Hi, I'd like us to design a floor-standing servo balancing jib crane. Small machine shops, repair bays and training workshops keep asking our catalogue desk for one. They lift castings, gearboxes and vices all day, mostly alone. One person should be able to take the handle, raise the load with a light hand, let it float while they line it up, and push it sideways to where it goes. There's often a machine or a pillar in the way, so it has to get round things.

It lifts 80 kg and passes a static test at 1.25 times that. The hook should serve everything from 1.3 m to 2.7 m from the column, all the way round, as often as you like in one direction. Hook travel is 1.9 m, down to 150 mm off the floor. I want at least 35 m/min empty and 25 m/min loaded. Pushing a full load sideways should take under 40 N, and it must stay where it's left. If the power fails, the load stays up. The lift motor is 750 W, from a normal 220 V single-phase socket. Halls are dusty and run from 10 to 40 °C, with 3.5 m of clear height. The whole crane should stay under 400 kg. Our floor template has six M16 anchors on a 340 mm circle, and that won't change.

We'll build about 200 a year. As you know, we're a steel fabrication and machine shop. Nothing much over a metre long goes in our lathe, and we have no injection moulds or press tools.

# The design

**What the load does to the column**

The hook, handle and load weigh about 86 kg. I draw the reach at 3.0 m, so they tilt the column with 86 × 9.81 × 3.0 = 2.5 kN m. The arms' own weight brings that to about 3.9 kN m. The worst case is a hook snagged under a bench. I set the drive's torque limit at 1.6 times the rated load, so the rope then pulls with about 1.35 kN and the tilting moment reaches 5.4 kN m. On the given circle one anchor then sees 2 × 5.4 / (6 × 0.17) = 10.6 kN, which the site's concrete has to take.

**Getting round things**

A straight boom with a trolley is the obvious layout. Its full 2.7 m sweeps the hall even when the hook is close in, and it can't reach behind a pillar. Two arms of 1,600 and 1,400 mm with a free elbow can. The elbow folds 135° either way onto polyurethane bumpers, which brings the rope to 1.16 m from the column's axis.

The hoist could hang at the tip, with no rope over the elbow. Its 27 kg would add 0.8 kN m there, and the operator would have to start and stop it with every push. I put it behind the column head, where it counterweights a little. The rope must then cross the elbow.

**Column and slew**

The column is 219 × 6 tube. At 80 kg it tilts by 2.35 kN m × 2.11 m / 4.8 MN m² = 1.0 mrad up to the track, or 3 mm at the hook. A 168 mm tube would more than double that, and a tilted axis makes arms drift.

Two tapered roller bearings in the head, 132 mm apart, would have to take the whole moment with some 30 kN each. So the inner arm also leans on the column through two nylon rollers, 0.67 m lower, and the thrust falls to 5.8 kN. At 0.92 m it would be 4.2 kN, but the rollers would sweep round the column at 1.87 m, about head height. Here they and their guard stay above 2.1 m. With the arm part folded, one roller takes nearly all of the thrust and bends its 30 mm pin with 5.2 kN × 57 mm, about 110 MPa, or 155 in a snag. The track is 35 mm high and presses the nylon with 160 N per millimetre; a 25 mm track would make that 230. Folded further, the bearings still take up to 0.6 kN m of sideways tilt. The pins' studs are 2 mm eccentric and are turned until both rollers bear. A raised hand could still get between roller and track. So three 20 mm posts under the foot plate stand in the nips, 3 to 5 mm off rollers and track, and push a finger away. They carry a plate that closes the nips from below.

The track and the spindle's seat must run true to each other, and a whole column won't go in our lathe. I split it at the track ring. Ring, mast and cap are welded into a piece 580 mm long, then turned in one setting. The ring is stainless and stays bright.

The inner arm is a 160 × 80 × 5 beam with an upright. Two 6 mm side plates form a 45° brace and are bolted through spacers. The outer arm is 120 × 80 × 4. Hollow sections keep the mass down.

**The rope at the elbow**

Two sheaves fixed at the elbow would let the rope pass 48 mm off the axis at a 90° fold. With 844 N in the rope that is 40 N m, and the arm would swing by itself. I carry the sheaves in a yoke that swivels 20 mm ahead of the axis. The rope turns it to the middle of the fold and then passes within 16 mm, which makes 13 N m.

The 40 mm elbow pin runs in a ball bearing above and a PTFE-lined bush below, 146 mm apart. The rated moment of 1.38 kN m loads each with 9.5 kN. At a friction of 0.1 the bush drags with 9.5 kN × 0.1 × 20 mm = 19 N m. Four sprung acetal pads, at a friction of 0.2, add about 4. So 23 N m hold against 13, and the bush's drag falls with the load, so an empty handle stays light. The bush would be open to dust from below, so a felt ring lies between clevis and boss. Pressed with about 80 N, at a friction of 0.3, it adds 80 N × 0.3 × 28 mm = 0.7 N m, which I don't count on for holding.

**Lift**

The rope is 4.8 mm and rotation-resistant, since its end hangs on a swivel. The sheaves are 20 rope diameters across at the pitch line. The drum's pitch diameter is 120 mm. The load needs 844 N × 0.06 m = 51 N m. The 750 W motor gives 2.39 N m, and through 28:1 at 94% that is 63 N m. At 107 rpm the rope runs at 40 m/min. A 150 mm drum would use up all the rated torque, and a 96 mm drum would manage only 32 m/min.

The spring-applied brake holds 3.2 × 28 = 90 N m without power. The 100 kg test needs 62. A geared cam switch limits the travel, and a lever under the rope detects slack. A close liner keeps slack rope in its groove.

**Telling the hand from the load**

One load cell in the rope can't tell a push from a heavier load. The hook therefore hangs on a rod from a 200 kg cell, and the grip slides on that rod and pulls on its own ring sensor. After 0.5 mm a hard downward pull sets the grip on the hook's fork and spares the sensor. The handle also carries the display, the mode button and the stop button. The stop acts through a safety relay that cuts contactor, brake and drive without software.

**How the pieces are made**

At 200 a year the steelwork is sawn, laser-cut, welded and painted, and bearing seats are bored after welding. Shafts, rollers and sheaves are turned. The hoist frame is sand-cast in A356 with 1° of draft each way from its parting line, because one bulkhead has to carry the reducer, the drum's pillars, the drive and the fan. Its ABS covers are vacuum-formed and need sloping walls. The handle's shells are printed in PA12, so none of these needs an injection mould. Bearings, motor, reducer, drive, switches, sensors, slip rings and hook are bought.

**Cables and heat**

The mains lead rises inside the column, passes the main switch and the hollow spindle, and crosses a slip ring, so slewing has no end. The handle's 7 mm cable runs inside both arms, loops under the elbow and ends in a coil round the rope.

A fan draws hall air through the hoist. A filter mat over the rear vents keeps the dust out; it is held by hook tape and pulls off for washing. Without it the fan would draw about 35 m³/h. With 87 W lost under the rear cover, the air would then warm by 87 / (1.2 × 1005 × 0.0097) = 7 K. If the mat halves the flow, it warms by 15 K, to 55 °C in a 40 °C hall; the drive's own limit must be checked against that.

**Building and servicing it**

Anchor the column, fit the spindle and lower the head over it with its seal and lower bearing. Add the upper bearing and nut, then the upright, side plates, rollers and their guard. Hang the outer arm on its pin, then fit yoke and sheaves. The hoist is wired and closed on the bench, lifted onto two dowels and held by four M12 bolts. Handle and coiled cable come last. With the front cover off, the rope clamp, switches and control board can all be reached.

**Check against the brief**

- 80 kg: met by the drive, 51 N m of 63. The 100 kg static test is still to be done. The strength of the arms, their welds and the elbow pin isn't shown, and must be worked out first.
- 1.3 to 2.7 m, all round: met, 1.16 to 3.0 m.
- Travel 1.9 m: met. The hook's seat runs from 0.11 to 2.01 m over the floor.
- Speed: met empty at 40 m/min. Loaded, the motor has the torque for 25; to be tested.
- Side push: missed beyond about 2.4 m, otherwise to be tested. At a bush friction of 0.1 the elbow needs (23 + 1 + 13) / 1.4 = 26 N square to the outer arm; slewing adds the drag of seals and rollers. Pulled straight out at 2.7 m, the load has only 0.65 m of lever: 37 / 0.65 = 57 N against 40. The bush must give way to a rolling bearing with stronger pads, and the yoke must bring the rope nearer the axis.
- Stays put: to be tested. At the elbow 23 N m hold against 13 only if the bush's friction is near 0.1. The slew has no brake, only the drag of seals and rollers, so the base must be shimmed level: 1 mm per metre pulls with 3.9 N m. If the drag is less, the slew needs a brake, which isn't in the model.
- Power failure: met for holding. A full load at speed should stop in roughly 0.1 m; to be tested.
- 220 V, 750 W: met by the motor, at about 5 A. The plug is an industrial 16 A one; for household sockets it must be changed.
- Clear height 3.5 m: met, 3.15 m with the cable over the hoist.
- Under 400 kg: 285 kg reckoned from ordinary sections, about 315 kg with the links added up. Met either way; to be weighed.
- Anchors: met on the 340 mm circle.
- Dust and 10 to 40 °C: to be tested. The rolling bearings of slew, elbow, track rollers and sheaves are sealed, a felt ring closes the elbow's bush below, and a filter mat covers the rear vents. The ring adds drag and the mat throttles the fan, so side push and warming must be measured with both fitted.

Weak spots that stay open: in a snag the elbow's ball bearing sees 14 kN against a static rating of about 19; the stopping rotor's jolt comes on top and has yet to be reckoned. The hook may rise or sink by up to 23 mm as the elbow folds. I still have to ask whether that spoils lining up; if so, the elbow needs an angle sensor, so that the drive can correct it.

design.py (build123d, millimetres) builds the pieces and their assembly, and ends with product, the parts list, where each made piece names the folder of its shop programs. Its other words: bodies: what moves as one, the first standing still; joins: how the copies of a body hold; joints: a tree, each at 0 in the pose drawn; stops: copies that meet at the end of a range; couples: gears, screws, belts and cables; springs: their two ends; cables: drawn only; order: each copy with the way it comes from, and how far; show: about six seconds of the product at work; stands: false if it is held, hung or bolted down; mounted: what a wall, door or bench holds; carries: the load of its use; yearly: how many are made in a year; spec: the ratings, loads, sizes and flows of such a product; drives: what moves each axis; tools: tool points with their payload; unit: two parts of one bought reducer or screw. Part 1 of 4:

FILE: design.py
"""80 kg servo balancing crane: a floor column, a two-link folding jib and a servo rope hoist with an in-line handle."""
import math

from build123d import *


# ---------------------------------------------------------------- main sizes
INNER_REACH = 1600  # slew axis to elbow
OUTER_REACH = 1400  # elbow to rope
ELBOW_FOLD, ELBOW_LIMIT = 90, 135
ROPE_D, ROPE_Z = 4.8, 3038
LIFT_UP, LIFT_DOWN = 950, 950
PAYLOAD = 80  # kg
PITCH = {3: 0.5, 4: 0.7, 5: 0.8, 6: 1, 8: 1.25, 10: 1.5, 12: 1.75, 16: 2}  # ISO metric coarse
CLEAR = {3: 3.4, 4: 4.5, 5: 5.5, 6: 6.6, 8: 9, 10: 11, 12: 13.5}  # ISO 273 medium
FINE = 1.5  # pitch of glands, sockets and hollow threads
GLAND, SMALL_GLAND = 20, 16  # EN 62444 threads
EDGE, LEAD_IN = 0.5, 1
EDGE_BREAK = 0.3  # on cut edges that a hand meets
TIGHT = 0.04  # interference of roller bearing rings
FIRM = 0.03  # N7, for a ball bearing's ring that is pried at
GRIPPING = 0.1  # interference of the grip on its knurl
ROLLER_GRIP, SHEAVE_GRIP = 0.35, 0.25  # interference of bearing rings in cast nylon that has taken up the air's moisture: it lasts to 70 K over the room
SLIDING = 0.02  # play of a journal in a ring that is pushed on by hand
SHORT = 0.5  # a journal ends so far inside its bearing, so that the end screw clamps the rings
WIRE_WAY_D = 32  # holes that cables share, each lined with a bush
SNUG = 0.02  # interference of thin ball bearing rings in aluminium

# ---------------------------------------------------------------- column
COLUMN_D, COLUMN_TOP = 219, 2678
COLUMN_WALL = 6  # the walls of all tubes
BASE_D, BASE_T, BASE_HOLE = 450, 20, 170
ANCHORS, ANCHOR_CIRCLE, ANCHOR_HOLE = 6, 340, 20  # M16 floor anchors
GUSSET_T, GUSSET_H, GUSSET_W = 10, 170, 105
GUSSET_LAND, GUSSET_TOE = 22, 15  # the flats at its top and at its tip
GUSSET_HOLLOW, GUSSET_SNIPE = 300, 12
INLET_Z, INLET_TURN = 140, 355
LUG_W, LUG_D, LUG_H = 36, 24, 55  # earth lugs for the site's bonding
LUG_Z, LUG_TURNS, LUG_SCREWS = 75, (283, 317), 18
SWITCH_Z, SWITCH_TURN = 1263, 195
SWITCH_BOX = (66, 84, 30)
PAD_EARTH = (0, -25)  # the column's own earth screw, under the switch
PAD_W, PAD_H, PAD_T, PAD_SCREWS = 76, 100, 8, (52, 66)  # under the main switch
TRACK_D, TRACK_H, TRACK_Z = 280, 35, 2128  # the track ring is the flange between column and mast
TRACK_BORE, SPIGOT_D, SPIGOT = 190, 203, 4  # the spigots enter any EN 10219 tube 219.1 x 6
CAP_D, CAP_T = 244, 20
CAP_SEAT_D, CAP_SEAT = 196, 6  # for the dust ring
RING_D, RING_H = 222, 18

# ---------------------------------------------------------------- slew
SLEW_BEARING = (60, 95, 23, 23, 17.5)  # 32012 X: bore, outside, width, cone, cup
SLEW_SEAL = (70, 95, 10)
SLEW_LOW, SLEW_HIGH = 44, 176  # the cones' back faces, over the spindle's flange face
SPINDLE_Z = COLUMN_TOP + CAP_T + CAP_SEAT
SPINDLE_TOP, SPINDLE_BORE = 192, 22.5
SPINDLE_FLANGE_D, SPINDLE_FLANGE_T = 130, 16
SPINDLE_PILOT_D, SPINDLE_PILOT = 80, 12
SPINDLE_CIRCLE, SPINDLE_SCREWS = 104, 6
TAB_W, TAB_DEPTH, TAB_T = 8, 2.5, 1.5  # MB12 tab washer
SLIP_RING_Z, TORQUE_PINS = SPINDLE_Z + SPINDLE_TOP, [(-18, 0), (18, 0)]
HEAD_Z, HEAD_TOP, HEAD_BORE = COLUMN_TOP + CAP_T + RING_H, 2984, 209
HUB_D, HUB_BORE, HUB_Z, HUB_H = 120, 85, 2735, 148
WEB_T, WEB_PLAY = 10, 0.4
WEB_LEVELS = (HUB_Z + 10, HUB_Z + HUB_H - 10 - WEB_T, HEAD_TOP - WEB_T)
LID_T, LID_CIRCLE, LID_GLAND, LID_EARTH = 6, 168, (-30, -40), (0, 48)
CLIP_Z, CLIP_TURN, EYE_H = 2952, 253, 10  # the cable eye on the head

# ---------------------------------------------------------------- inner arm (x from the slew axis, z from the floor)
ARM_W = 80
BEAM_H, BEAM_WALL, BEAM_Z = 160, 5, 2870
BEAM_TOP, BEAM_UNDER = BEAM_Z + BEAM_H / 2, BEAM_Z - BEAM_H / 2
BEAM_ROOT, BEAM_NOSE = -104, -INNER_REACH + 36
BEAM_GLANDS = (-458, -1465)
FOOT_Z, FOOT_T = 2210, 20
FOOT_BACK, FOOT_HALF, FOOT_CHAMFER = -360, 115, 60
FOOT_WAIST, FOOT_HORN, FOOT_CLEAR = -180, (-72, 102), 120
UPRIGHT_W, UPRIGHT_X, UPRIGHT_Z = 100, -245, FOOT_Z + FOOT_T
PLATE_T = 6  # side plates
PLATE_ROOT, PLATE_NOSE, PLATE_FOOT = -141, -840, 2238
KNEE, WINDOW_R = 100, 20
BRACE_W = 216  # the 45 degree brace, measured level
BRACE = PLATE_NOSE + BEAM_UNDER  # x + z along its lower edge
EARS = [UPRIGHT_X - 275 * k for k in range(3)]  # they carry the rope rollers
EAR_W, EAR_H, EAR_SLOPE = 38, 40, 5
ROPE_ROLLER_D = 32
BEAM_WINDOW_D, BEAM_WINDOWS = 75, [(-478 - 173 * k, BEAM_Z + 5) for k in range(2)]
BRACE_WINDOW_D, BRACE_WINDOWS = 50, [(x, BRACE + BRACE_W / 2 - x) for x in (-489, -642)]
SPACER_D, SPACER_HOLE, SPACER_THREAD = 20, 20.2, 18
BEAM_BOLTS = [(x, BEAM_Z + 8 + z) for x in (-174, -347, -805) for z in (-37, 37)]
UPRIGHT_BOLTS = [(UPRIGHT_X, z) for z in (2266, 2349, 2432, 2746)]
BRACE_BOLTS = ([(x, BEAM_UNDER - SPACER_D / 2 - 1) for x in (-347, -651, -778)]
               + [(x, BRACE + 28 - x) for x in (-395, -471, -617, -716)]
               + [(x, BRACE + BRACE_W - 42 - x) for x in (-378, -527)])
EAR_BOLTS = [(x, BEAM_TOP + EAR_H / 2) for x in EARS]
PLATE_BOLTS = BEAM_BOLTS + UPRIGHT_BOLTS + BRACE_BOLTS + EAR_BOLTS
ROLLER_D, ROLLER_H, ROLLER_Z = 120, 76, 2126
GUARD_T, GUARD_DROP = 3, 12  # the plate under the rollers
GUARD_POST_D, GUARD_POST_R, GUARD_POST_TURN = 20, 153.5, 38  # its posts stand in the nips between rollers and track
ROLLER_Y = 65
ROLLER_X = -math.sqrt(((TRACK_D + ROLLER_D) / 2) ** 2 - ROLLER_Y ** 2)
ROLLER_BEARING = (30, 62, 16, 40.4)  # 6206: bore, outside, width, inner ring
ECCENTRIC, ROLLER_STUD, ROLLER_STUD_L = 2, 16, 45
STUD_TIP_D, STUD_FLATS, STUD_TIP_H = 13, 11, 12
COLLAR_D, COLLAR_T, ROLLER_SHOULDER = 50, 5, 38
STUB_ROOT, MOUNT_X, MOUNT_Z = 104, 165, 2868  # the hoist's bracket
MOUNT_T, MOUNT_W, MOUNT_H, MOUNT_BOLTS = 12, 144, 146, (114, 104)
DOWEL_D, DOWEL_L, DOWEL_IN, DOWEL_DROP = 10, 30, 16, 28  # they locate the hoist while its bolts go in

# ---------------------------------------------------------------- elbow and outer arm (x runs out along the arm)
BOSS_D, BOSS_H, BOSS_BORE = 100, 180, 72
ELBOW_BEARING, ELBOW_SUNK = (40, 80, 18, 52.6), 10  # 6208, so far under the boss's top
ELBOW_SEAL, DRAG_BUSH = (50, 80, 8), (40, 44, 30)  # ISO 3547 bush, for an H7 seat and an f7 journal
BUSH_PLAY, PIN_SEAT_L = 0.04, 60  # the pin is 40 f7 below its ball bearing's seat: 0.015 to 0.135 free in the bush
OUTER_H, OUTER_WALL, OUTER_TOP, OUTER_END = 120, 4, 2965, 1290
OUTER_UNDER, OUTER_GLANDS = OUTER_TOP - OUTER_H, (340, 1186)
CLEVIS_W, CLEVIS_T, CLEVIS_CORNER = 130, 20, 25
CLEVIS_TOP_L, CLEVIS_LOW_L = 300, 250
CLEVIS_UNDER = 2 * BEAM_Z - OUTER_TOP
CHEEK_T, CHEEK_BACK, CHEEK_FRONT = 12, 135, 292
ELBOW_CAP_D, ELBOW_CAP_H = 110, 42
ELBOW_CAP_WALL, ELBOW_CAP_FLOOR = 3, 6
PIN_HEAD_D, PIN_HEAD_T, PIN_FLAT = 68, 6, 25
PIN_THREAD, PIN_GRIP = 35, OUTER_TOP - CLEVIS_UNDER + 2 * CLEVIS_T + 1  # the nut seats on the pin's shoulder, and leaves the fork free
PIN_L = OUTER_TOP + CLEVIS_T - (CLEVIS_UNDER - CLEVIS_T - ELBOW_CAP_H + ELBOW_CAP_FLOOR) - 1
KEEPER_L, KEEPER_W, KEEPER_SCREWS = 56, 22, 34
DRAG_D, DRAG_H, DRAG_R = 13, 10, 42  # friction pads against drift
DRAG_POCKET, DRAG_DISC = 12, 1.5
FELT_RING = (66, 48)  # keeps dust out of the drag bush
DISC_SPRING, DISC_SPRINGS, DRAG_SPRING = (12.5, 6.2, 0.35), 8, 4.6  # DIN 2093 C, in series: 6.4 free, 130 N as fitted
SEAT_LEG, SEAT_T, SEAT_H, SEAT_Z = 90, 10, 80, 2900  # EN 10056 angle
BUMPER_D, BUMPER_H = 62, 58
SHEAVE_PITCH_D, SHEAVE_D = 96, 106
SHEAVE_W, SHEAVE_GROOVE, SHEAVE_OPENING, SHEAVE_LIP = 22, 5.2, 60, 1  # ISO 16625 groove: the rope clears its lips up to 8 degrees of side lead
SHEAVE_BEARING = (15, 32, 9, 20.4)  # 6002
SHEAVE_ASIDE = SHEAVE_D / 2 + 1
ELBOW_SHEAVES = [(0, s * SHEAVE_ASIDE) for s in (1, -1)]  # their rims trap the rope
POST_D, POST_COLLAR, POST_SHANK = 16, (19, 1), 22
YOKE_AHEAD, YOKE_Z = 20, 2998  # the sheaves' yoke swivels here, where the rope's pull turns the elbow least
YOKE_CORNERS = [(56, 28), (14, 68)]  # a quarter of its outline
YOKE_BEARING, YOKE_SHOULDER, YOKE_PROUD = (20, 47, 20.6, 29), 25, 0.1  # 3204; it stands proud of its seat, so that the retainer clamps it
RETAINER_D, RETAINER_BORE, RETAINER_T, RETAINER_CIRCLE = 76, 42, 4, 59
YOKE_FLOOR, YOKE_H = ROPE_Z - SHEAVE_W / 2 - POST_COLLAR[1] - YOKE_Z, ROPE_Z - 3.5 - YOKE_Z

# ---------------------------------------------------------------- tip of the outer arm
TIP_SHEAVE = (OUTER_REACH - SHEAVE_PITCH_D / 2, ROPE_Z - SHEAVE_PITCH_D / 2)
TIP_GUARD = tuple(c + (SHEAVE_D / 2 + SPACER_D / 2 + 2) * math.sqrt(0.5) for c in TIP_SHEAVE)  # keeps the rope in the groove
TIP_T, END_T = 8, 4
TIP_PLAY = 0.3  # of the sheave and its sleeves between the cheeks, which are welded on a gauge as wide as the arm
TIP_BACK, TIP_STEP, TIP_FRONT = 1200, 1345, 1420
TIP_TOP, TIP_UNDER = 3058, 2910
COIL_PLATE_W, COIL_PLATE_FRONT = 120, 1476
ROPE_BUSH_D, ROPE_BUSH_H, ROPE_BUSH_THREAD = 50, 12, 40
ROPE_THROAT, ROPE_MOUTH = 22, 28  # its bore widens downward: the rope runs free of it up to 7 degrees off plumb
ROPE_LEAVES = TIP_UNDER + ROPE_BUSH_H - LEAD_IN
COIL_PLUG_L = 80  # the plug lets the coiled cable be changed by itself

# ---------------------------------------------------------------- hoist, outside (x away from the column, y up, z along the drum)
HOIST_W, HOIST_H, HOIST_Z = 280, 364, 2952
HOIST_DIAGONAL, HOIST_CORNER = 240, 22  # the octagon's corner faces lie at x + y = HOIST_DIAGONAL
FRAME_HALF, FRAME_DRAFT, PARTING = 74, 1, -62
FRAME_FOOT, FRAME_FOOT_TOP, FRAME_FOOT_HALF = HOIST_W / 2 + 3, 104, 70
HOIST_X, MOUNT_Y, ROPE_Y = MOUNT_X + FRAME_FOOT, MOUNT_Z - HOIST_Z, ROPE_Z - HOIST_Z
GUIDE_L, GUIDE_W, GUIDE_T = 124, 30, 8
GUIDE_SLOT, GUIDE_SCREWS, ROPE_WINDOW = (86, 12), 106, (92, 14)  # only a slack rope touches the guide
MAINS_INLET, SIGNAL_GLAND, SERVICE_PORTS = (10, 36), (40, -95), (30, -14)
COVER_T, COVER_FILLET, SCREW_INSET = 3, 10, 10
CORNER_SCREW = [(HOIST_DIAGONAL + s * (HOIST_W - HOIST_H) / 2) / 2 - SCREW_INSET * math.sqrt(0.5) for s in (1, -1)]
COVER_SCREWS = ([(HOIST_W / 2 - SCREW_INSET, 0)] + [(x, s * y) for x, y in (CORNER_SCREW, (0, HOIST_H / 2 - SCREW_INSET)) for s in (1, -1)]
                + [(SCREW_INSET - HOIST_W / 2, y) for y in (-62, 56)])  # the two toward the column
# level of each crease at the fillets' centres, and its width, height, diagonal and shift along x
FRONT_COVER = [(-6, 248, 332, 230, 0), (60, 238, 324, 224, 0), (82, 176, 316, 192, -26)]
VENT_BOX = [(74, 180, 308, 192, -22), (110, 152, 304, 178, -34)]  # it stands out of the front cover
REAR_COVER = [(-6, 248, 332, 230, 0), (229, 225, 309, 208, 0), (248, 185, 269, 179, 0)]  # drafted for the forming tool
FRONT_DEPTH, REAR_DEPTH = VENT_BOX[-1][0] + COVER_FILLET, REAR_COVER[-1][0] + COVER_FILLET
FLUTE_R, FLUTE_DRAFT = 9, 1  # a channel leads to each cover screw
PANEL_SIZE, PANEL_SUNK, PANEL_SLOPE = (116, 264, 162), 1.5, 30  # the vents lie in a sunk panel
LIFTING_EYES = [(128, s * 152) for s in (1, -1)]
LIFTING_EYE_D, LIFTING_EYE_T, LIFTING_HOLE, LIFTING_EYE_ROUND = 36, 14, 20, 2
VENT_W, VENT_L, VENT_PITCH, VENT_ROW = 5, 36, 15.5, 49
VENTS = [(VENT_BOX[-1][-1] + (k - 2.5) * VENT_PITCH, (row - 2) * VENT_ROW)
         for row in range(5) for k in range(6) if row not in (2, 3) or k not in (2, 3)]
INLET_VENTS = [(k * VENT_PITCH, row * VENT_ROW) for row, most in ((-1, 4), (0, 4), (1, 4), (2, 2))
               for k in range(-most, most + 1)]  # in the rear cover's end
FILTER_MAT = (150, 200, 5, 35)  # over these vents: width, height, thickness and its cut upper corners
PLUG_L = 140  # the in-line plug of the handle's cable

# ---------------------------------------------------------------- hoist, drive train
FRAME_WALL, BULKHEAD_T, PAD_RISE = 11, 10, 2
SEAT_NEAR, SEAT_FAR = PARTING + BULKHEAD_T / 2 + PAD_RISE, PARTING - BULKHEAD_T / 2 - PAD_RISE  # the bulkhead's milled pads
MOTOR_W, MOTOR_PILOT, MOTOR_CIRCLE, MOTOR_SHAFT = 80, 70, 90, 19  # 80 mm servo flange
MOTOR_L, BRAKE_L, ENCODER_L = 82, 33, 25
RATIO, DRUM_TORQUE = 28, 63  # N m: the motor's 2.39 through a reducer that passes 94%
REDUCER_D, REDUCER_L, REDUCER_PILOT, REDUCER_CIRCLE = 80, 104, 60, 70  # frame 80 planetary reducer
SHAFT_D, KEY_W, KEY_L, KEYWAY = 20, 6, 28, 2.8  # DIN 6885 key
DRUM_PITCH_D, DRUM_D, DRUM_HALF = 120, 119, 46
DRUM_LEAD, GROOVE_FLOOR, GROOVE_ANGLE = 6, 2.8, 60
DRUM_HUB_D, DRUM_HUB_END = 40, -64
DRUM_BEARING = (35, 55, 10, 41)  # 61907
DRUM_Y, WOUND_TURNS = ROPE_Y - DRUM_PITCH_D / 2, 7
CLAMP_L, CLAMP_W, CLAMP_T = 40, 20, 4
CLAMP_Y, CLAMP_SCREWS, DEAD_END = 40, 24, (5, 4)  # the slot for the rope's end is shallower than the rope, so that the clamp squeezes it
CLAMP_AT, CLAMP_WINDOW = CLAMP_Y + 4, (88, 34, 68)  # the rope is laid in and clamped through this window: its width, and its edges over the drum's axis
DECK_Z, DECK_T, DECK_SIZE = 56, 12, (232, 322, 214)  # the bearing plate
PILLAR_D, PILLAR_PILOT, PILLARS = 20, 12, [(-84, -114), (-84, 114), (54, -138), (85, 108)]  # the last two stand clear of fuse holder and cover screw
LINER_BORE, LINER_D, LINER_L = 127, 147, 104
LINER_WINDOW, LINER_CORNER = (-50, 8, -43, 48), 7  # left, right, back and front edge
LINER_CIRCLE, LINER_TURN = (LINER_BORE + LINER_D) / 2, 30

# ---------------------------------------------------------------- hoist, limits and electrics
LIMIT_SIZE, LIMIT_SCREWS, LIMIT_SHAFT = (64, 64, 72), 76, (14, 22)  # geared cam limit switch on the drum's end
DRIVE_PIN, DRIVE_PIN_Z = (5, 18), -13  # it runs in the drum's keyway
SLACK_AT, SLACK_SIZE, SLACK_SCREWS = (-100, 45), (30, 78, 30), [(-10, -15), (10, -15)]  # slack-rope switch
SLACK_PIVOT, SLACK_ROLLER, SLACK_X, SLACK_SWING = 27, (14, 56), -80, 25
SLACK_WINDOW = (-108, -70, 63, 87)  # left, right, lower and upper edge
POWER_WAY, SIGNAL_WAY = (-42, -126), (10, -132)
HUB_WAY, HOLDING_D, HOLDING_HOLES = DRUM_HUB_D + 6, 7, [(-42, 130), (42, 130)]  # the casting is screwed down by these while it is milled
FAN_AT, FAN_W, FAN_T, FAN_SCREWS, FAN_WAY = (-64, -57), 80, 25, 71.5, 76  # on the bulkhead's back
DRIVE_AT, DRIVE_SIZE, DRIVE_SCREWS, DRIVE_PAD = (80, -4), (50, 160, 170), 174, 16  # beside the motor, with 90 mm for its plugs and their leads
DRIVE_PLUG = (16, 28, 30)
DRIVE_PLUGS = {"mains": (12, -60), "resistor": (12, -25), "motor": (12, 10), "control": (-12, -45), "encoder": (-12, 45)}
FILTER_AT, FILTER_SIZE, FILTER_SCREWS = (26, -82), (46, 70, 30), 84  # on the bulkhead's front, wired to inlet and fuse before the drum goes in
PLUG_NOSE, PLUG_BEND, PLUG_OUTLET = 16, 30, 36  # the mains inlet and its angled plug
RESISTOR_AT, RESISTOR_SIZE, RESISTOR_SCREWS = (0, 120), (40, 124, 22), 136  # behind the vents, over all other parts
FUSE_L, SERVICE_L = 36, 24  # behind the frame's face, with their tags
EARTH_HOLE = (-66, 8)
RAILS = {"DIN rail": ((-67, -57), 94, 70), "Supply rail": ((76, 50), 60, 36)}  # EN 60715, 35 x 7.5: middle, length and screws
MODULES = {"Terminal block": ("DIN rail", -35, 24, 50, 48), "Contactor": ("DIN rail", 0, 45, 58, 60), "Safety relay": ("DIN rail", 34, 22.5, 96, 110),
           "Power supply": ("Supply rail", 0, 52.5, 90, 58)}  # rail, place on it and size
BOARD_W, BOARD_H, BOARD_T = 112, 80, 1.6
BOARD_AT, BOARD_SCREWS, BOARD_LIFT = (40, -61), (104, 72), 8
BOARD_PLUGS = {"supply": (24, 32), "thermostat": (38, 32), "limits": (-4, 32), "slack": (-24, 32), "safety": (-48, 6), "drive": (48, -3),
               "contactor": (-40, -32), "brake": (-28, -32), "handle": (-2, -32), "service": (24, -32)}

# ---------------------------------------------------------------- handle, outside (its panel faces -y)
HANDLE_TURN = 55
COIL_D, COIL_WIRE, COIL_TURNS, COIL_SHIFT = 96, 7, 21, 15
COIL_FOOT_R = COIL_D / 2 - COIL_SHIFT
SOCKET_D, SOCKET_H, SOCKET_FLATS = 34, 44, 30
SWIVEL_Z, SWIVEL_H, SWIVEL_FLATS = 1578, 57, 86
SWIVEL_PORT, PORT_TURN = 28, 225
DISC_D, DISC_T = 108, 16
CROWN_Z, CROWN_D, CROWN_H = 1532, 94, 26
HOOD_TOP_D = 96
BAND_Z, BAND_H, BAND_D, BAND_BELLY = 1408, 68, 116, 2
BOWL_Z, BOWL_D = 1372, 86
STOP_Z, STOP_Y, BUTTON_Z = 1504, -55, 1417
SCREEN_Z, SCREEN_Y, SCREEN_W, SCREEN_H = 1442, -61, 50, 30
GRIP_D, GRIP_Z, GRIP_H = 64, 1249, 120
FORK_TOP, FORK_D, FORK_H = 1230, 60, 40
GRIP_PLAY = 0.5  # a hard pull sets the grip down on the fork, and spares its sensor
CARRIER_FOOT = GRIP_Z - FORK_TOP - GRIP_PLAY
FORK_NECK, FORK_SLOT, FORK_THROAT = 40, 16, 19
HOOK_Z, HOOK_T = 1167, 14
HOOK_PIN_D, HOOK_PIN_L, HOOK_PIN_HEAD = 12, 30, (18, 9)  # ISO 7379 shoulder screw
HOOK_THREAD, HOOK_THREAD_L, HOOK_NUT_SEAT = 10, 16, FORK_NECK / 2 - 1
CASTLE_NUT, SPLIT_PIN_D = (17, 9, 5), 2.5  # DIN 937: flats, height, height under the slots
HOOK_EYE, HOOK_HOLE, HOOK_NECK = 40, 21, 24
HOOK_BOWL, HOOK_R, HOOK_MOUTH = -94, 36, 18
LATCH_PIVOT, LATCH_L, LATCH_SWING = (-9, 0, -47), 38, 50

# ---------------------------------------------------------------- handle, inside
SOCKET_THREAD, FERRULE = 24, (12, 32)
SOCKET_BORE, BELL_D, BELL_H, BELL_R = 8, 18, 20, 43  # a tilted handle bends the rope over this bell
SOCKET_LOCK = 7.5  # its set screw, under the housing's top
SWIVEL_ROOM, SWIVEL_ROOF, SWIVEL_CIRCLE = 60, 12, 73
THRUST, STEM_BEARING = (20, 35, 10), (20, 32, 7, 23.8)  # 51104 and 6804
STEM_Z, STEM_H, STEM_BORE = 1553, 43, 8
STEM_NUT = (32, 9.6)  # GUK M20x1
STEM_FLANGE_D, STEM_FLANGE_T = 60, 8
WIRE_WAY = (8, 36, 16)  # width, length and depth, in the crown
CELL_D, CELL_H, CELL_CIRCLE = 58, 22, 46  # spoke load cell
SHELL_WALL, LIP, BOWL_FLOOR = 3, 3, 5
TIE_D, TIE_CIRCLE = 8, 74
DISC_BOARD_D, DISC_BOARD_Z, DISC_BOARD_CIRCLE = 102, 1470, 93
DISC_PLUGS = {"link": (36, 0), "load cell": (19, -34), "stop": (0, -22), "display": (0, -35),
              "ring sensor": (-24, 0), "grip sensor": (34, 20), "button": (-20, -35)}
SENSOR_D, SENSOR_H, SENSOR_CIRCLE = 56, 14, 46  # ring force sensor
EYE_AT = (37, 0)
CARRIER_D, SLIDE_BEARING = 36, (16, 28, 37)  # LM16UU
ROD_D, ROD_THREAD, ROD_TOP_THREAD, ROD_FOOT_THREAD = 16, 12, 16, 18
ROD_RELIEF, ROD_TIP_D, ROD_FOOT = 9.5, 9.8, 30  # the foot ends in a plain tip
FORK_PIN, FORK_PIN_DROP = (5, 50), 24.5  # it crosses fork and tip, below the loaded thread
ROD_L, ROD_NUT_H = CROWN_Z - CELL_H - 2 - FORK_TOP, 6  # from the fork to the load cell, where a thin nut locks it
ROD_SHOULDER, ROD_FLATS, ROD_FLAT_L = ROD_L - 2 * ROD_NUT_H, 13, 12

UP, DOWN = (Align.CENTER, Align.CENTER, Align.MIN), (Align.CENTER, Align.CENTER, Align.MAX)
CUT = Mode.SUBTRACT


# ================================================================ sketches and features that many pieces share
def half_section(*points):
    with BuildSketch(Plane.XZ) as sketch:
        Polygon(*points, align=None)
    return sketch.sketch


def steps(start, *rows):
    """Half section of a stepped shaft or bore: from z = start, each row is (diameter, the z where it ends)."""
    points = [(0, start)]
    for d, end in rows:
        points += [(d / 2, points[-1][1]), (d / 2, end)]
    return half_section(*points, (0, points[-1][1]))


def rims(piece, *rows):
    """The round edges about the z axis, each named by (diameter, z)."""
    circles = piece.edges().filter_by(GeomType.CIRCLE)
    return [e for e in circles for d, z in rows if abs(2 * e.radius - d) < 0.06 and (e.arc_center - Vector(0, 0, z)).length < 0.01]


def drilled(d, depth):
    Cylinder(d / 2, depth, align=DOWN, mode=CUT)


def tapped(d, depth, pitch=None):
    """A blind thread, with its core hole three pitches deeper."""
    pitch = pitch or PITCH[d]
    drilled(d, depth)
    drilled(d - pitch, depth + 3 * pitch)


def facing(point, way):
    return Location(Plane(origin=point, z_dir=way))


def polar(r, angle, z=0):
    return Vector(r * math.cos(math.radians(angle)), r * math.sin(math.radians(angle)), z)


def radial(r, angle, z):
    """On a round wall: z points outward, y up."""
    return Location(Plane(origin=polar(r, angle, z), x_dir=polar(1, angle + 90), z_dir=polar(1, angle)))


def circle_of(d, count, z=0, start=0):
    return [polar(d / 2, start + 360 * k / count, z) for k in range(count)]


def grid_of(w, h, z=0):
    return [Vector(x * w / 2, y * h / 2, z) for x in (-1, 1) for y in (-1, 1)]


def pair(centre, dx, dy):
    return [(centre[0] + s * dx / 2, centre[1] + s * dy / 2) for s in (1, -1)]


def box_tube(plane, w, h, wall):
    """EN 10219 hollow section."""
    with BuildSketch(plane) as sketch:
        RectangleRounded(w, h, 2 * wall)
        RectangleRounded(w - 2 * wall, h - 2 * wall, wall, mode=CUT)
    return sketch.sketch


def octagon(w, h, diagonal, corner, inset=0.0, z=0.0):
    """The hoist's outline: w x h, its corners cut where x + y = diagonal."""
    x, y, d = w / 2 - inset, h / 2 - inset, diagonal - inset * math.sqrt(2)
    right = [(d - y, -y), (x, x - d), (x, d - x), (d - y, y)]
    with BuildSketch(Plane.XY.offset(z)) as sketch:
        Polygon(*right, *[(-a, -b) for a, b in right], align=None)
        if corner > inset:
            fillet(sketch.vertices(), corner - inset)
    return sketch.sketch


def sleeve(outside, bore, length, edge=EDGE):
    with BuildPart() as piece:
        Cylinder(outside / 2, length, align=UP)
        Hole(bore / 2)
        if edge:
            chamfer(piece.edges().filter_by(GeomType.CIRCLE), edge)
    return piece.part


# ================================================================ column
def make_base_plate():
    with BuildPart() as plate:
        with BuildSketch():
            Circle(BASE_D / 2)
            Circle(BASE_HOLE / 2, mode=CUT)  # drain
            with PolarLocations(ANCHOR_CIRCLE / 2, ANCHORS):
                Circle(ANCHOR_HOLE / 2, mode=CUT)
        extrude(amount=BASE_T)
    return plate.part


def make_gusset():
    with BuildPart() as gusset:
        with BuildSketch():
            with BuildLine():
                Polyline((GUSSET_LAND, GUSSET_H), (0, GUSSET_H), (0, GUSSET_SNIPE), (GUSSET_SNIPE, 0), (GUSSET_W, 0), (GUSSET_W, GUSSET_TOE))
                RadiusArc((GUSSET_W, GUSSET_TOE), (GUSSET_LAND, GUSSET_H), GUSSET_HOLLOW)
            make_face()
        extrude(amount=GUSSET_T, dir=(0, 0, 1))
    return gusset.part


def round_tube(length, bore=COLUMN_D - 2 * COLUMN_WALL):
    return sleeve(COLUMN_D, bore, length, 0)


def make_column():
    with BuildPart() as column:
        add(round_tube(TRACK_Z - BASE_T))
        with Locations(radial(COLUMN_D / 2, INLET_TURN, INLET_Z - BASE_T)):
            drilled(GLAND, 2 * COLUMN_WALL)
        with Locations(radial(COLUMN_D / 2, SWITCH_TURN, SWITCH_Z - BASE_T)):
            drilled(WIRE_WAY_D, 2 * COLUMN_WALL)
    return column.part


def make_mast():
    """With ring and cap welded on, it is short enough for the lathe, which trues track and spindle seat in one setting."""
    return round_tube(COLUMN_TOP - TRACK_Z - TRACK_H)


def make_earth_lug():
    with BuildPart() as lug:
        Box(LUG_W, LUG_D, LUG_H, align=UP)
        with Locations(*[(s * LUG_SCREWS / 2, 0, LUG_H) for s in (1, -1)]):
            tapped(8, 16)
    return lug.part


def make_switch_pad():
    with BuildPart() as pad:
        with BuildSketch():
            RectangleRounded(PAD_W, PAD_H, 5)
            Circle(WIRE_WAY_D / 2, mode=CUT)
        extrude(amount=PAD_T)
        with Locations(*grid_of(*PAD_SCREWS), PAD_EARTH):
            Hole(4 / 2)
    return pad.part


def make_track_ring(stock=0):
    """Stock stays on the track until the mast is welded."""
    d = TRACK_D + 2 * stock
    with BuildPart() as ring:
        revolve(steps(-SPIGOT, (SPIGOT_D, 0), (d, TRACK_H), (SPIGOT_D, TRACK_H + SPIGOT)), Axis.Z)
        Hole(TRACK_BORE / 2)
        chamfer(rims(ring, (d, 0), (d, TRACK_H)), LEAD_IN + stock)
        chamfer(rims(ring, (SPIGOT_D, -SPIGOT), (SPIGOT_D, TRACK_H + SPIGOT)), LEAD_IN)
    return ring.part


def cap_blank(stock=0):
    """Stock stays on the spindle's face and pilot until the mast is welded."""
    top, pilot = CAP_T + CAP_SEAT + stock, SPINDLE_PILOT_D - 2 * stock
    with BuildPart() as cap:
        revolve(steps(-SPIGOT, (SPIGOT_D, 0), (CAP_D, CAP_T), (CAP_SEAT_D, top)), Axis.Z)
        revolve(steps(-SPIGOT, (SPINDLE_PILOT_D + 4, CAP_T + CAP_SEAT - SPINDLE_PILOT - 2), (pilot, top)), Axis.Z, mode=CUT)
        chamfer(rims(cap, (CAP_D, 0), (CAP_D, CAP_T)), 2)
        chamfer(rims(cap, (SPIGOT_D, -SPIGOT), (pilot, top)), LEAD_IN)
        chamfer(rims(cap, (CAP_SEAT_D, top)), LEAD_IN + stock)
    return cap.part


def make_column_cap():
    with BuildPart() as cap:
        add(cap_blank())
        with Locations(*circle_of(SPINDLE_CIRCLE, SPINDLE_SCREWS, start=30)):
            Hole(12 / 2)
    return cap.part


# ================================================================ slew
def make_spindle(play=SLIDING):
    """Both cones slide on, as in a wheel hub, so that the head is lowered and lifted with its seal in place."""
    d = SLEW_BEARING[0]
    with BuildPart() as spindle:
        revolve(steps(-SPINDLE_PILOT, (SPINDLE_PILOT_D - 0.04, 0), (SPINDLE_FLANGE_D, SPINDLE_FLANGE_T), (SLEW_SEAL[0], SLEW_LOW),
                      (d - play, SLEW_HIGH + 1), (d - 3, SLEW_HIGH + 4.5), (d, SPINDLE_TOP)), Axis.Z)  # M60x2 for the KM12 nut
        Hole(SPINDLE_BORE / 2)
        chamfer(rims(spindle, (SPINDLE_PILOT_D, -SPINDLE_PILOT), (SPINDLE_FLANGE_D, 0), (SPINDLE_FLANGE_D, SPINDLE_FLANGE_T), (SLEW_SEAL[0], SLEW_LOW)),
                LEAD_IN)
        chamfer(rims(spindle, (d, SPINDLE_TOP)), 1.5)
        fillet(rims(spindle, (d, SLEW_LOW)), 1.4)
        with Locations((0, 0, SPINDLE_TOP)):
            drilled(SPINDLE_BORE + FINE, 16)
        with Locations(*circle_of(SPINDLE_CIRCLE, SPINDLE_SCREWS, start=30)):
            Hole(CLEAR[12] / 2)
        with BuildSketch(Plane.YZ.offset(d / 2 - TAB_DEPTH)):  # slot for the tab washer
            with Locations((0, SPINDLE_TOP)):
                SlotCenterToCenter(2 * (SPINDLE_TOP - SLEW_HIGH + 2), TAB_W, rotation=90)
        extrude(amount=TAB_W, mode=CUT)
    return spindle.part


def make_head_shell():
    """Bored out for the webs."""
    with BuildPart() as shell:
        add(round_tube(HEAD_TOP - HEAD_Z, HEAD_BORE))
        with Locations(radial(COLUMN_D / 2, CLIP_TURN, CLIP_Z - HEAD_Z)):
            drilled(6, 2 * COLUMN_WALL)
    return shell.part


def make_head_web():
    with BuildPart() as web:
        with BuildSketch():
            Circle((HEAD_BORE - WEB_PLAY) / 2)
            Circle((HUB_D + WEB_PLAY) / 2, mode=CUT)
        extrude(amount=WEB_T)
        with Locations(*circle_of(LID_CIRCLE, 4, start=45)):
            Hole(6 / 2)
    return web.part


def make_head_hub(stock=0):
    """A seat for a cup at each end; stock stays on the seats until it is welded."""
    d, width = SLEW_BEARING[1] - TIGHT - 2 * stock, SLEW_BEARING[2]
    with BuildPart() as hub:
        Cylinder(HUB_D / 2, HUB_H, align=UP)
        revolve(steps(0, (d, SPINDLE_Z + SLEW_LOW + width - HUB_Z), (HUB_BORE, SPINDLE_Z + SLEW_HIGH - width - HUB_Z), (d, HUB_H)), Axis.Z, mode=CUT)
        chamfer(rims(hub, (d, 0), (d, HUB_H)), LEAD_IN + stock)
        chamfer(rims(hub, (HUB_D, 0), (HUB_D, HUB_H)), LEAD_IN)
    return hub.part


def make_head_lid():
    with BuildPart() as lid:
        with BuildSketch():
            Circle(COLUMN_D / 2)
            with Locations(*circle_of(LID_CIRCLE, 4, start=45)):
                Circle(CLEAR[6] / 2, mode=CUT)
        extrude(amount=LID_T)
        for centres, d in (([LID_GLAND], SMALL_GLAND), (TORQUE_PINS, 6), ([LID_EARTH], 4)):
            with Locations(*centres):
                Hole(d / 2)
    return lid.part


def make_hoist_stub():
    with BuildPart() as stub:
        extrude(box_tube(Plane.YZ.offset(STUB_ROOT), ARM_W, OUTER_H, OUTER_WALL), MOUNT_X - MOUNT_T - STUB_ROOT)
        Hole(COLUMN_D / 2)  # coped to the head
    return stub.part


def make_hoist_mount():
    with BuildPart() as mount:
        with BuildSketch():
            RectangleRounded(MOUNT_W, MOUNT_H, 8)
            Circle(10, mode=CUT)  # vents the stub
            with Locations(*grid_of(*MOUNT_BOLTS)):
                Circle(CLEAR[12] / 2, mode=CUT)
        extrude(amount=MOUNT_T)
        with Locations(*pair((0, -DOWEL_DROP), MOUNT_BOLTS[0], 0)):
            Hole(DOWEL_D / 2 + 0.1)
    return mount.part


# ================================================================ inner arm
def make_beam():
    with BuildPart() as beam:
        extrude(box_tube(Plane.YZ.offset(BEAM_NOSE), ARM_W, BEAM_H, BEAM_WALL), BEAM_ROOT - BEAM_NOSE)
        Hole(COLUMN_D / 2)  # coped to the head and to the elbow boss
        with Locations((-INNER_REACH, 0)):
            Hole(BOSS_D / 2)
        with Locations(*[facing((x, 0, z - BEAM_Z), (0, -1, 0)) for x, z in BEAM_BOLTS]):
            Hole(SPACER_HOLE / 2)
        with Locations(*[facing((x, 0, -BEAM_H / 2), (0, 0, -1)) for x in BEAM_GLANDS]):
            drilled(GLAND, 2 * BEAM_WALL)
    return beam.part


def make_upright():
    with BuildPart() as upright:
        extrude(box_tube(Plane.XY, UPRIGHT_W, ARM_W, BEAM_WALL), BEAM_UNDER - UPRIGHT_Z)
        with Locations(*[facing((0, 0, z - UPRIGHT_Z), (0, -1, 0)) for _, z in UPRIGHT_BOLTS]):
            Hole(SPACER_HOLE / 2)
    return upright.part


def roller_place(side):
    """The roller's foot; the pin's eccentric stud points along the track, halfway through its adjustment."""
    return Pos(ROLLER_X, side * ROLLER_Y, ROLLER_Z) * Rot(0, 0, math.degrees(math.atan2(side * ROLLER_Y, ROLLER_X)) - side * 90)


def stud_place(side, z):
    return roller_place(side) * Pos(ECCENTRIC, 0, z - ROLLER_Z)


GUARD_POSTS = [polar(GUARD_POST_R, 180 + s * GUARD_POST_TURN) for s in (-1, 0, 1)]


def foot_outline():
    """Foot plate and roller guard share it, with the holes for the guard's posts."""
    side = [(FOOT_BACK, FOOT_HALF - FOOT_CHAMFER), (FOOT_BACK + FOOT_CHAMFER, FOOT_HALF), (FOOT_WAIST, FOOT_HALF), FOOT_HORN]
    with BuildSketch() as outline:
        Polygon(*[(x, -y) for x, y in side], *side[::-1], align=None)
        Circle(FOOT_CLEAR, mode=CUT)
        with Locations(*GUARD_POSTS):
            Circle(CLEAR[8] / 2, mode=CUT)
    return outline.sketch


def make_roller_guard():
    with BuildPart() as guard:
        extrude(foot_outline(), GUARD_T)
    return guard.part


def make_foot_plate():
    with BuildPart() as foot:
        extrude(foot_outline(), FOOT_T)
        with Locations((UPRIGHT_X, 0)):
            Hole(10)  # drains the upright
        with Locations(*[stud_place(s, 0) for s in (1, -1)]):
            Hole(ROLLER_STUD / 2 + 0.1)
    return foot.part


def make_side_plate():
    """Drawn in the arm's plane: x from the slew axis, y from the beam's middle."""
    front, back, upper = UPRIGHT_X - UPRIGHT_W / 2, UPRIGHT_X + UPRIGHT_W / 2, BRACE + BRACE_W
    outline = [(PLATE_ROOT, BEAM_TOP), (PLATE_NOSE, BEAM_TOP), (PLATE_NOSE, BEAM_UNDER), (BRACE - PLATE_FOOT, PLATE_FOOT), (back, PLATE_FOOT),
               (back, upper - front), (front, upper - front), (upper - BEAM_UNDER, BEAM_UNDER), (front - 10 - KNEE, BEAM_UNDER),
               (front - 10, BEAM_UNDER - KNEE), (back, BEAM_UNDER - KNEE), (back, BEAM_UNDER), (PLATE_ROOT, BEAM_UNDER)]
    level = lambda points: [(x, z - BEAM_Z) for x, z in points]
    with BuildPart() as plate:
        with BuildSketch() as sketch:
            Polygon(*level(outline), align=None)
            fillet(sketch.vertices().sort_by_distance((upper - BEAM_UNDER, -BEAM_H / 2, 0))[0], WINDOW_R)
            with Locations(*[(x, BEAM_H / 2) for x in EARS]):
                Trapezoid(EAR_W + 2 * EAR_SLOPE, EAR_H, math.degrees(math.atan2(EAR_H, EAR_SLOPE)), align=(Align.CENTER, Align.MIN))
            fillet(sketch.vertices().group_by(Axis.Y)[-1], 6)
            for centres, d in ((BEAM_WINDOWS, BEAM_WINDOW_D), (BRACE_WINDOWS, BRACE_WINDOW_D), (PLATE_BOLTS, CLEAR[10])):
                with Locations(*level(centres)):
                    Circle(d / 2, mode=CUT)
        extrude(amount=PLATE_T)
    return plate.part


def tapped_rod(d, length, thread, depth):
    with BuildPart() as rod:
        Cylinder(d / 2, length)
        chamfer(rod.edges().filter_by(GeomType.CIRCLE), EDGE)
        with Locations(*[facing((0, 0, s * length / 2), (0, 0, s)) for s in (1, -1)]):
            tapped(thread, depth)
    return rod.part


def make_spacer():
    return tapped_rod(SPACER_D, ARM_W, 10, SPACER_THREAD)


def make_guard_post():
    return tapped_rod(GUARD_POST_D, FOOT_Z - ROLLER_Z + GUARD_DROP, 8, 18)


def make_rope_roller():
    return sleeve(ROPE_ROLLER_D, SPACER_D + 0.3, ARM_W - 0.6)


def make_roller():
    _, seat, width, _ = ROLLER_BEARING
    with BuildPart() as roller:
        Cylinder(ROLLER_D / 2, ROLLER_H, align=UP)
        revolve(steps(0, (seat - ROLLER_GRIP, width), (seat - 6, ROLLER_H - width), (seat - ROLLER_GRIP, ROLLER_H)), Axis.Z, mode=CUT)
        chamfer(rims(roller, (ROLLER_D, 0), (ROLLER_D, ROLLER_H)), 2)
        chamfer(rims(roller, (seat - ROLLER_GRIP, 0), (seat - ROLLER_GRIP, ROLLER_H)), LEAD_IN)
    return roller.part


def make_roller_spacer():
    return sleeve(ROLLER_SHOULDER, ROLLER_BEARING[0] + 0.2, ROLLER_H - 2 * ROLLER_BEARING[2])


def make_roller_pin():
    """The flats on its tip turn it until the roller bears on the track, and hold it while its nut is tightened."""
    top, d = FOOT_Z - ROLLER_Z, ROLLER_BEARING[0]
    tip = top + ROLLER_STUD_L + STUD_TIP_H
    with BuildPart() as pin:
        revolve(steps(SHORT, (d, ROLLER_H), (ROLLER_SHOULDER, top - COLLAR_T), (COLLAR_D, top)), Axis.Z)
        chamfer(rims(pin, (d, SHORT)), EDGE)
        fillet(rims(pin, (d, ROLLER_H)), 1)
        with Locations((ECCENTRIC, 0, top)):
            Cylinder(ROLLER_STUD / 2, ROLLER_STUD_L, align=UP)
        chamfer(pin.edges().group_by(Axis.Z)[-1], 1.5)
        with Locations((ECCENTRIC, 0, tip)):
            Cylinder(STUD_TIP_D / 2, STUD_TIP_H, align=DOWN)
        with Locations(*[(ECCENTRIC, s * (STUD_FLATS + 10) / 2, tip) for s in (1, -1)]):
            Box(ROLLER_STUD, 10, STUD_TIP_H - 1, align=DOWN, mode=CUT)
        with Locations(facing((0, 0, SHORT), (0, 0, -1))):
            tapped(8, 16)
    return pin.part


def make_elbow_boss(stock=0):
    """The drag bush sits below, the ball bearing and its seal above, each in an H7 seat; stock stays on both seats until it is welded."""
    low, high = DRAG_BUSH[1] - 2 * stock, ELBOW_BEARING[1] - 2 * stock
    with BuildPart() as boss:
        Cylinder(BOSS_D / 2, BOSS_H, align=UP)
        revolve(steps(0, (low, DRAG_BUSH[2]), (DRAG_BUSH[0] + 1, DRAG_BUSH[2] + 4), (BOSS_BORE, BOSS_H - ELBOW_SUNK - ELBOW_BEARING[2]), (high, BOSS_H)),
                Axis.Z, mode=CUT)
        chamfer(rims(boss, (low, 0), (high, BOSS_H)), LEAD_IN + stock)
        chamfer(rims(boss, (BOSS_D, 0), (BOSS_D, BOSS_H)), LEAD_IN)
    return boss.part


def make_bumper_seat():
    """Equal angle, standing on both toes."""
    with BuildPart() as seat:
        with BuildSketch():
            Polygon((0, 0), (SEAT_LEG, 0), (SEAT_LEG, SEAT_T), (SEAT_T, SEAT_T), (SEAT_T, SEAT_LEG), (0, SEAT_LEG), align=None)
        extrude(amount=SEAT_H / 2, both=True)
        with Locations(facing((SEAT_LEG / 2, 0, 0), (0, -1, 0))):
            drilled(10, SEAT_T)
    return seat.part


# ================================================================ elbow and outer arm
def clevis_outline(length):
    with BuildSketch() as sketch:
        with Locations((-CLEVIS_W / 2, 0)):
            Rectangle(length + CLEVIS_W / 2, CLEVIS_W, align=(Align.MIN, Align.CENTER))
        chamfer(sketch.vertices().group_by(Axis.X)[0], CLEVIS_CORNER)
        fillet(sketch.vertices().group_by(Axis.X)[-1], 4)
    return sketch.sketch


KEEPER_HOLES = [(-PIN_FLAT - KEEPER_W / 2, s * KEEPER_SCREWS / 2) for s in (1, -1)]
DRAG_PADS = [(p.X, p.Y) for p in circle_of(2 * DRAG_R, 4, start=45)]


def make_clevis_top():
    with BuildPart() as plate:
        extrude(clevis_outline(CLEVIS_TOP_L), CLEVIS_T)
        Hole(ELBOW_BEARING[0] / 2)
        chamfer(rims(plate, (ELBOW_BEARING[0], CLEVIS_T)), LEAD_IN)
        with Locations(*KEEPER_HOLES):
            Hole(6 / 2)
    return plate.part


def make_clevis_bottom():
    with BuildPart() as plate:
        extrude(clevis_outline(CLEVIS_LOW_L), CLEVIS_T)
        Hole(ELBOW_BEARING[0] / 2)
        with Locations(*[(x, y, CLEVIS_T) for x, y in DRAG_PADS]):
            Hole(8 / 2)
            drilled(DRAG_D, DRAG_POCKET)
    return plate.part


def make_clevis_cheek():
    top = OUTER_TOP - CLEVIS_UNDER
    with BuildPart() as cheek:
        with BuildSketch():
            Polygon((CHEEK_BACK, 0), (CLEVIS_LOW_L - 4, 0), (CHEEK_FRONT, top - OUTER_H), (CHEEK_FRONT, top), (CHEEK_BACK, top), align=None)
        extrude(amount=CHEEK_T)
    return cheek.part


def make_clevis_web():
    with BuildPart() as web:
        with BuildSketch():
            Rectangle(ARM_W, OUTER_TOP - CLEVIS_UNDER)
        extrude(amount=CHEEK_T)
    return web.part


def make_outer_tube():
    with BuildPart() as tube:
        extrude(box_tube(Plane.YZ.offset(CHEEK_BACK + CHEEK_T), ARM_W, OUTER_H, OUTER_WALL), OUTER_END - CHEEK_BACK - CHEEK_T)
        with Locations(*[facing((x, 0, -OUTER_H / 2), (0, 0, -1)) for x in OUTER_GLANDS]):
            drilled(GLAND, 2 * OUTER_WALL)
    return tube.part


def make_end_plate():
    with BuildPart() as plate:
        with BuildSketch():
            RectangleRounded(ARM_W - OUTER_WALL, OUTER_H - OUTER_WALL, 1.5 * OUTER_WALL)
            with Locations((0, -OUTER_H / 2 + 16)):
                Circle(3, mode=CUT)  # vent
        extrude(amount=END_T)
    return plate.part

def make_tip_cheek():
    """Drawn about the sheave's axle."""
    outline = [(TIP_BACK, OUTER_UNDER + 10), (OUTER_END, OUTER_UNDER + 10), (TIP_STEP, TIP_UNDER), (TIP_FRONT, TIP_UNDER), (TIP_FRONT, TIP_TOP),
               (OUTER_END + 20, TIP_TOP), (TIP_BACK, OUTER_TOP - 10)]
    about = lambda x, z: (x - TIP_SHEAVE[0], z - TIP_SHEAVE[1])
    with BuildPart() as cheek:
        with BuildSketch() as sketch:
            Polygon(*[about(*p) for p in outline], align=None)
            fillet(sketch.vertices().group_by(Axis.Y)[-1], 15)
            with Locations(about(*TIP_GUARD)):
                Circle(CLEAR[10] / 2, mode=CUT)
        extrude(amount=TIP_T)
        Hole(SHEAVE_BEARING[0] / 2)
    return cheek.part


COIL_HOLE = polar(COIL_SHIFT, HANDLE_TURN - ELBOW_FOLD) + (COIL_D / 2, 0)


def make_coil_plate():
    """Drawn about the rope; the coiled cable hangs from it."""
    with BuildPart() as plate:
        with BuildSketch():
            with Locations(((TIP_STEP + COIL_PLATE_FRONT) / 2 - OUTER_REACH, 0)):
                RectangleRounded(COIL_PLATE_FRONT - TIP_STEP, COIL_PLATE_W, 12)
            Circle(ROPE_BUSH_THREAD / 2 + 0.2, mode=CUT)
        extrude(amount=END_T)
        with Locations(COIL_HOLE):
            Hole(6 / 2)
    return plate.part


def make_rope_bush():
    """Keeps a rope that is dragged far off plumb from the sheave's lips and the coil plate's edge."""
    with BuildPart() as bush:
        revolve(steps(-ROPE_BUSH_H, (ROPE_BUSH_D, 0), (ROPE_BUSH_THREAD - 2.4, 3), (ROPE_BUSH_THREAD, ROPE_BUSH_H)), Axis.Z)
        Cone(ROPE_MOUTH / 2, ROPE_THROAT / 2, 2 * ROPE_BUSH_H, mode=CUT)
        fillet(rims(bush, (ROPE_MOUTH, -ROPE_BUSH_H)), 8)
        chamfer(rims(bush, (ROPE_BUSH_D, -ROPE_BUSH_H), (ROPE_BUSH_THREAD, ROPE_BUSH_H), (ROPE_THROAT, ROPE_BUSH_H)), LEAD_IN)
    return bush.part


def pin_blank():
    d = DRAG_BUSH[0] - BUSH_PLAY
    with BuildPart() as pin:
        revolve(steps(-PIN_L, (PIN_THREAD, -PIN_GRIP - 4), (PIN_THREAD - 2.4, -PIN_GRIP), (d, -PIN_SEAT_L), (ELBOW_BEARING[0] - SLIDING, 0),
                      (PIN_HEAD_D, PIN_HEAD_T)), Axis.Z)
        chamfer(rims(pin, (PIN_THREAD, -PIN_L), (d, -PIN_GRIP)), LEAD_IN)
        with Locations(facing((0, 0, -PIN_L), (0, 0, -1))):
            tapped(6, 14)
    return pin.part


def make_elbow_pin():
    """The journal on its head carries the sheaves' yoke; the keeper holds it ahead of the axis."""
    seat = YOKE_Z - YOKE_PROUD - OUTER_TOP - CLEVIS_T
    top = seat + YOKE_BEARING[2] - SHORT
    with BuildPart() as pin:
        add(pin_blank())
        with Locations((-PIN_FLAT - 5, 0)):
            Box(10, PIN_HEAD_D, PIN_HEAD_T, align=UP, mode=CUT)
        with Locations((YOKE_AHEAD, 0)):
            Cylinder(YOKE_SHOULDER / 2, seat, align=UP)
            Cylinder((YOKE_BEARING[0] - SLIDING) / 2, top, align=UP)
        chamfer(pin.edges().group_by(Axis.Z)[-1], EDGE)
        with Locations((YOKE_AHEAD, 0, top)):
            tapped(6, 12)
    return pin.part


def make_pin_keeper():
    with BuildPart() as keeper:
        with BuildSketch():
            RectangleRounded(KEEPER_W - 0.2, KEEPER_L, 3)
            with GridLocations(0, KEEPER_SCREWS, 1, 2):
                Circle(CLEAR[6] / 2, mode=CUT)
        extrude(amount=PIN_HEAD_T)
    return keeper.part


def make_elbow_ring():
    return sleeve(ELBOW_SEAL[0] - 0.03, ELBOW_BEARING[0] + 0.05, OUTER_TOP - BEAM_Z - BOSS_H / 2 + ELBOW_SUNK)


def make_elbow_cap():
    with BuildPart() as cap:
        Cylinder(ELBOW_CAP_D / 2, ELBOW_CAP_H, align=UP)
        chamfer(rims(cap, (ELBOW_CAP_D, 0)), 1.5)
        with Locations((0, 0, ELBOW_CAP_H)):
            drilled(ELBOW_CAP_D - 2 * ELBOW_CAP_WALL, ELBOW_CAP_H - ELBOW_CAP_FLOOR)
        with Locations(Rot(180, 0, 0)):
            CounterSinkHole(CLEAR[6] / 2, 13.5 / 2, counter_sink_angle=90)
    return cap.part


def make_friction_pad():
    with BuildPart() as pad:
        Cylinder(DRAG_D / 2 - 0.1, DRAG_H, align=UP)
        chamfer(pad.edges().filter_by(GeomType.CIRCLE), EDGE)
    return pad.part


def sheave_blank():
    _, outside, width, _ = SHEAVE_BEARING
    half, seat = SHEAVE_W / 2, outside - SHEAVE_GRIP
    with BuildPart() as sheave:
        Cylinder(SHEAVE_D / 2, SHEAVE_W)
        revolve(steps(-half, (seat, width - half), (outside - 4, half - width), (seat, half)), Axis.Z, mode=CUT)
        chamfer(rims(sheave, (SHEAVE_D, -half), (SHEAVE_D, half)), 2)
        chamfer(rims(sheave, (seat, -half), (seat, half)), EDGE)
    return sheave.part


def make_sheave():
    root, r, lean = (SHEAVE_PITCH_D - ROPE_D) / 2, SHEAVE_GROOVE / 2, math.radians(SHEAVE_OPENING / 2)
    foot = Vector(root + r - r * math.sin(lean), r * math.cos(lean))
    mouth = foot + Vector(1, math.tan(lean)) * (SHEAVE_D / 2 + 1 - foot.X)
    with BuildPart() as sheave:
        add(sheave_blank())
        with BuildSketch(Plane.XZ):
            with BuildLine():
                ThreePointArc((foot.X, -foot.Y), (root, 0), foot)
                Polyline(foot, mouth, (mouth.X, -mouth.Y), (foot.X, -foot.Y))
            make_face()
        revolve(axis=Axis.Z, mode=CUT)
        lip = mouth.Y - math.tan(lean)
        fillet(rims(sheave, (SHEAVE_D, -lip), (SHEAVE_D, lip)), SHEAVE_LIP)
    return sheave.part


def make_sheave_spacer():
    return sleeve(20, SHEAVE_BEARING[0] + 0.2, SHEAVE_W - 2 * SHEAVE_BEARING[2], 0.3)


def make_sheave_post():
    d, collar = SHEAVE_BEARING[0], POST_COLLAR[1]
    top = collar + SHEAVE_W - SHORT
    with BuildPart() as post:
        revolve(steps(-POST_SHANK, (POST_D + TIGHT, 0), POST_COLLAR, (d, top)), Axis.Z)
        chamfer(rims(post, (POST_D, -POST_SHANK)), LEAD_IN)
        chamfer(rims(post, (d, top)), EDGE)
        with Locations((0, 0, top)):
            tapped(6, 12)
    return post.part


def yoke_outline():
    side = YOKE_CORNERS + [(-x, y) for x, y in YOKE_CORNERS[::-1]]
    with BuildSketch() as outline:
        Polygon(*side, *[(-x, -y) for x, y in side], align=None)
        fillet(outline.vertices(), 10)
    return outline.sketch


RETAINER_HOLES = circle_of(RETAINER_CIRCLE, 4, start=45)


def make_sheave_yoke():
    """The rope swings it into the middle of the fold. The sheaves are sunk in it up to their grooves, so that a slack rope can't drop out."""
    _, seat, width, _ = YOKE_BEARING
    with BuildPart() as yoke:
        extrude(yoke_outline(), YOKE_H)
        revolve(steps(0, (seat - FIRM, width - YOKE_PROUD), (seat - 6, YOKE_H)), Axis.Z, mode=CUT)
        chamfer(rims(yoke, (seat, 0)), EDGE)
        with Locations(*[facing(p, (0, 0, -1)) for p in RETAINER_HOLES]):
            tapped(4, 12)
        for x, y in ELBOW_SHEAVES:
            with Locations((x, y, YOKE_H)):
                drilled(SHEAVE_D + 3, YOKE_H - YOKE_FLOOR)
                Hole(POST_D / 2)
    return yoke.part


def make_yoke_retainer():
    """Clamps the outer ring against the yoke's shoulder. Its four screws pull with 8 kN and so hold 90 N m; the rope pries with 46 at most."""
    with BuildPart() as retainer:
        with BuildSketch():
            Circle(RETAINER_D / 2)
            Circle(RETAINER_BORE / 2, mode=CUT)
        extrude(amount=RETAINER_T)
        with Locations(*[p + (0, 0, RETAINER_T) for p in RETAINER_HOLES]):
            CounterSinkHole(CLEAR[4] / 2, 9 / 2, counter_sink_angle=90)
    return retainer.part


def make_tip_axle():
    return tapped_rod(SHEAVE_BEARING[0] - 0.02, ARM_W + 2 * (TIP_T - SHORT), 6, 12)


def make_axle_sleeve():
    return sleeve(20, SHEAVE_BEARING[0] + 0.2, (ARM_W - TIP_PLAY - SHEAVE_W) / 2)


# ================================================================ hoist
def hoist_outline(inset, z):
    return octagon(HOIST_W, HOIST_H, HOIST_DIAGONAL, HOIST_CORNER, inset, z)


def draft_at(z):
    return abs(z - PARTING) * math.tan(math.radians(FRAME_DRAFT))


def frame_room(z):
    """Inside the frame, less the lobes that take the cover screws, the service ports and the upper mounting bolts."""
    wall = hoist_outline(FRAME_WALL - draft_at(z), 0)
    with BuildSketch() as room:
        add(wall)
        ports = (CORNER_SCREW[0], -CORNER_SCREW[1])
        with Locations(*[p for p in COVER_SCREWS if p != ports]):
            Circle(8.5 - draft_at(z), mode=CUT)
        with Locations(ports):
            SlotCenterToCenter(SMALL_GLAND + 2, 2 * (8.5 - draft_at(z)), rotation=45, mode=CUT)
        with Locations((-HOIST_W / 2 + 9, MOUNT_Y + MOUNT_BOLTS[1] / 2)):
            Circle(13 - draft_at(z), mode=CUT)
        on_wall = [v for v in room.vertices() if v.distance_to(wall.wire()) < 0.01]
        fillet([v for v in on_wall if min(v.distance_to(corner) for corner in wall.vertices()) > 0.1], 4)
    return Pos(0, 0, z) * room.sketch


def frame_foot(z, stock):
    low, lean, left = MOUNT_Y - MOUNT_H / 2, draft_at(z), -FRAME_FOOT - (stock and stock + draft_at(FRAME_FOOT_HALF) - draft_at(z))
    with BuildSketch(Plane.XY.offset(z)) as foot:
        Polygon((left, low + lean), (-70, low + lean), (-70, FRAME_FOOT_TOP - lean), (left, FRAME_FOOT_TOP - lean), align=None)
    return foot.sketch


def lifting_eye(centre, z):
    """A web across the frame's corner."""
    (x, y), r = centre, LIFTING_EYE_D / 2 - draft_at(z)
    root = HOIST_DIAGONAL - FRAME_WALL
    with BuildSketch(Plane.XY.offset(z)) as web:
        side = math.copysign(1, y)
        Polygon(*[(x + r, y + side * r), (root - abs(y) - r, y + side * r), (x - 6, side * (root - x - 6)), (x + r, side * (abs(y) - 36))][::int(side)], align=None)
        fillet(web.vertices().sort_by_distance((x + r, y + side * r, 0))[0], r)
    return web.sketch


DRIVE_HOLES = pair(DRIVE_AT, 0, DRIVE_SCREWS)
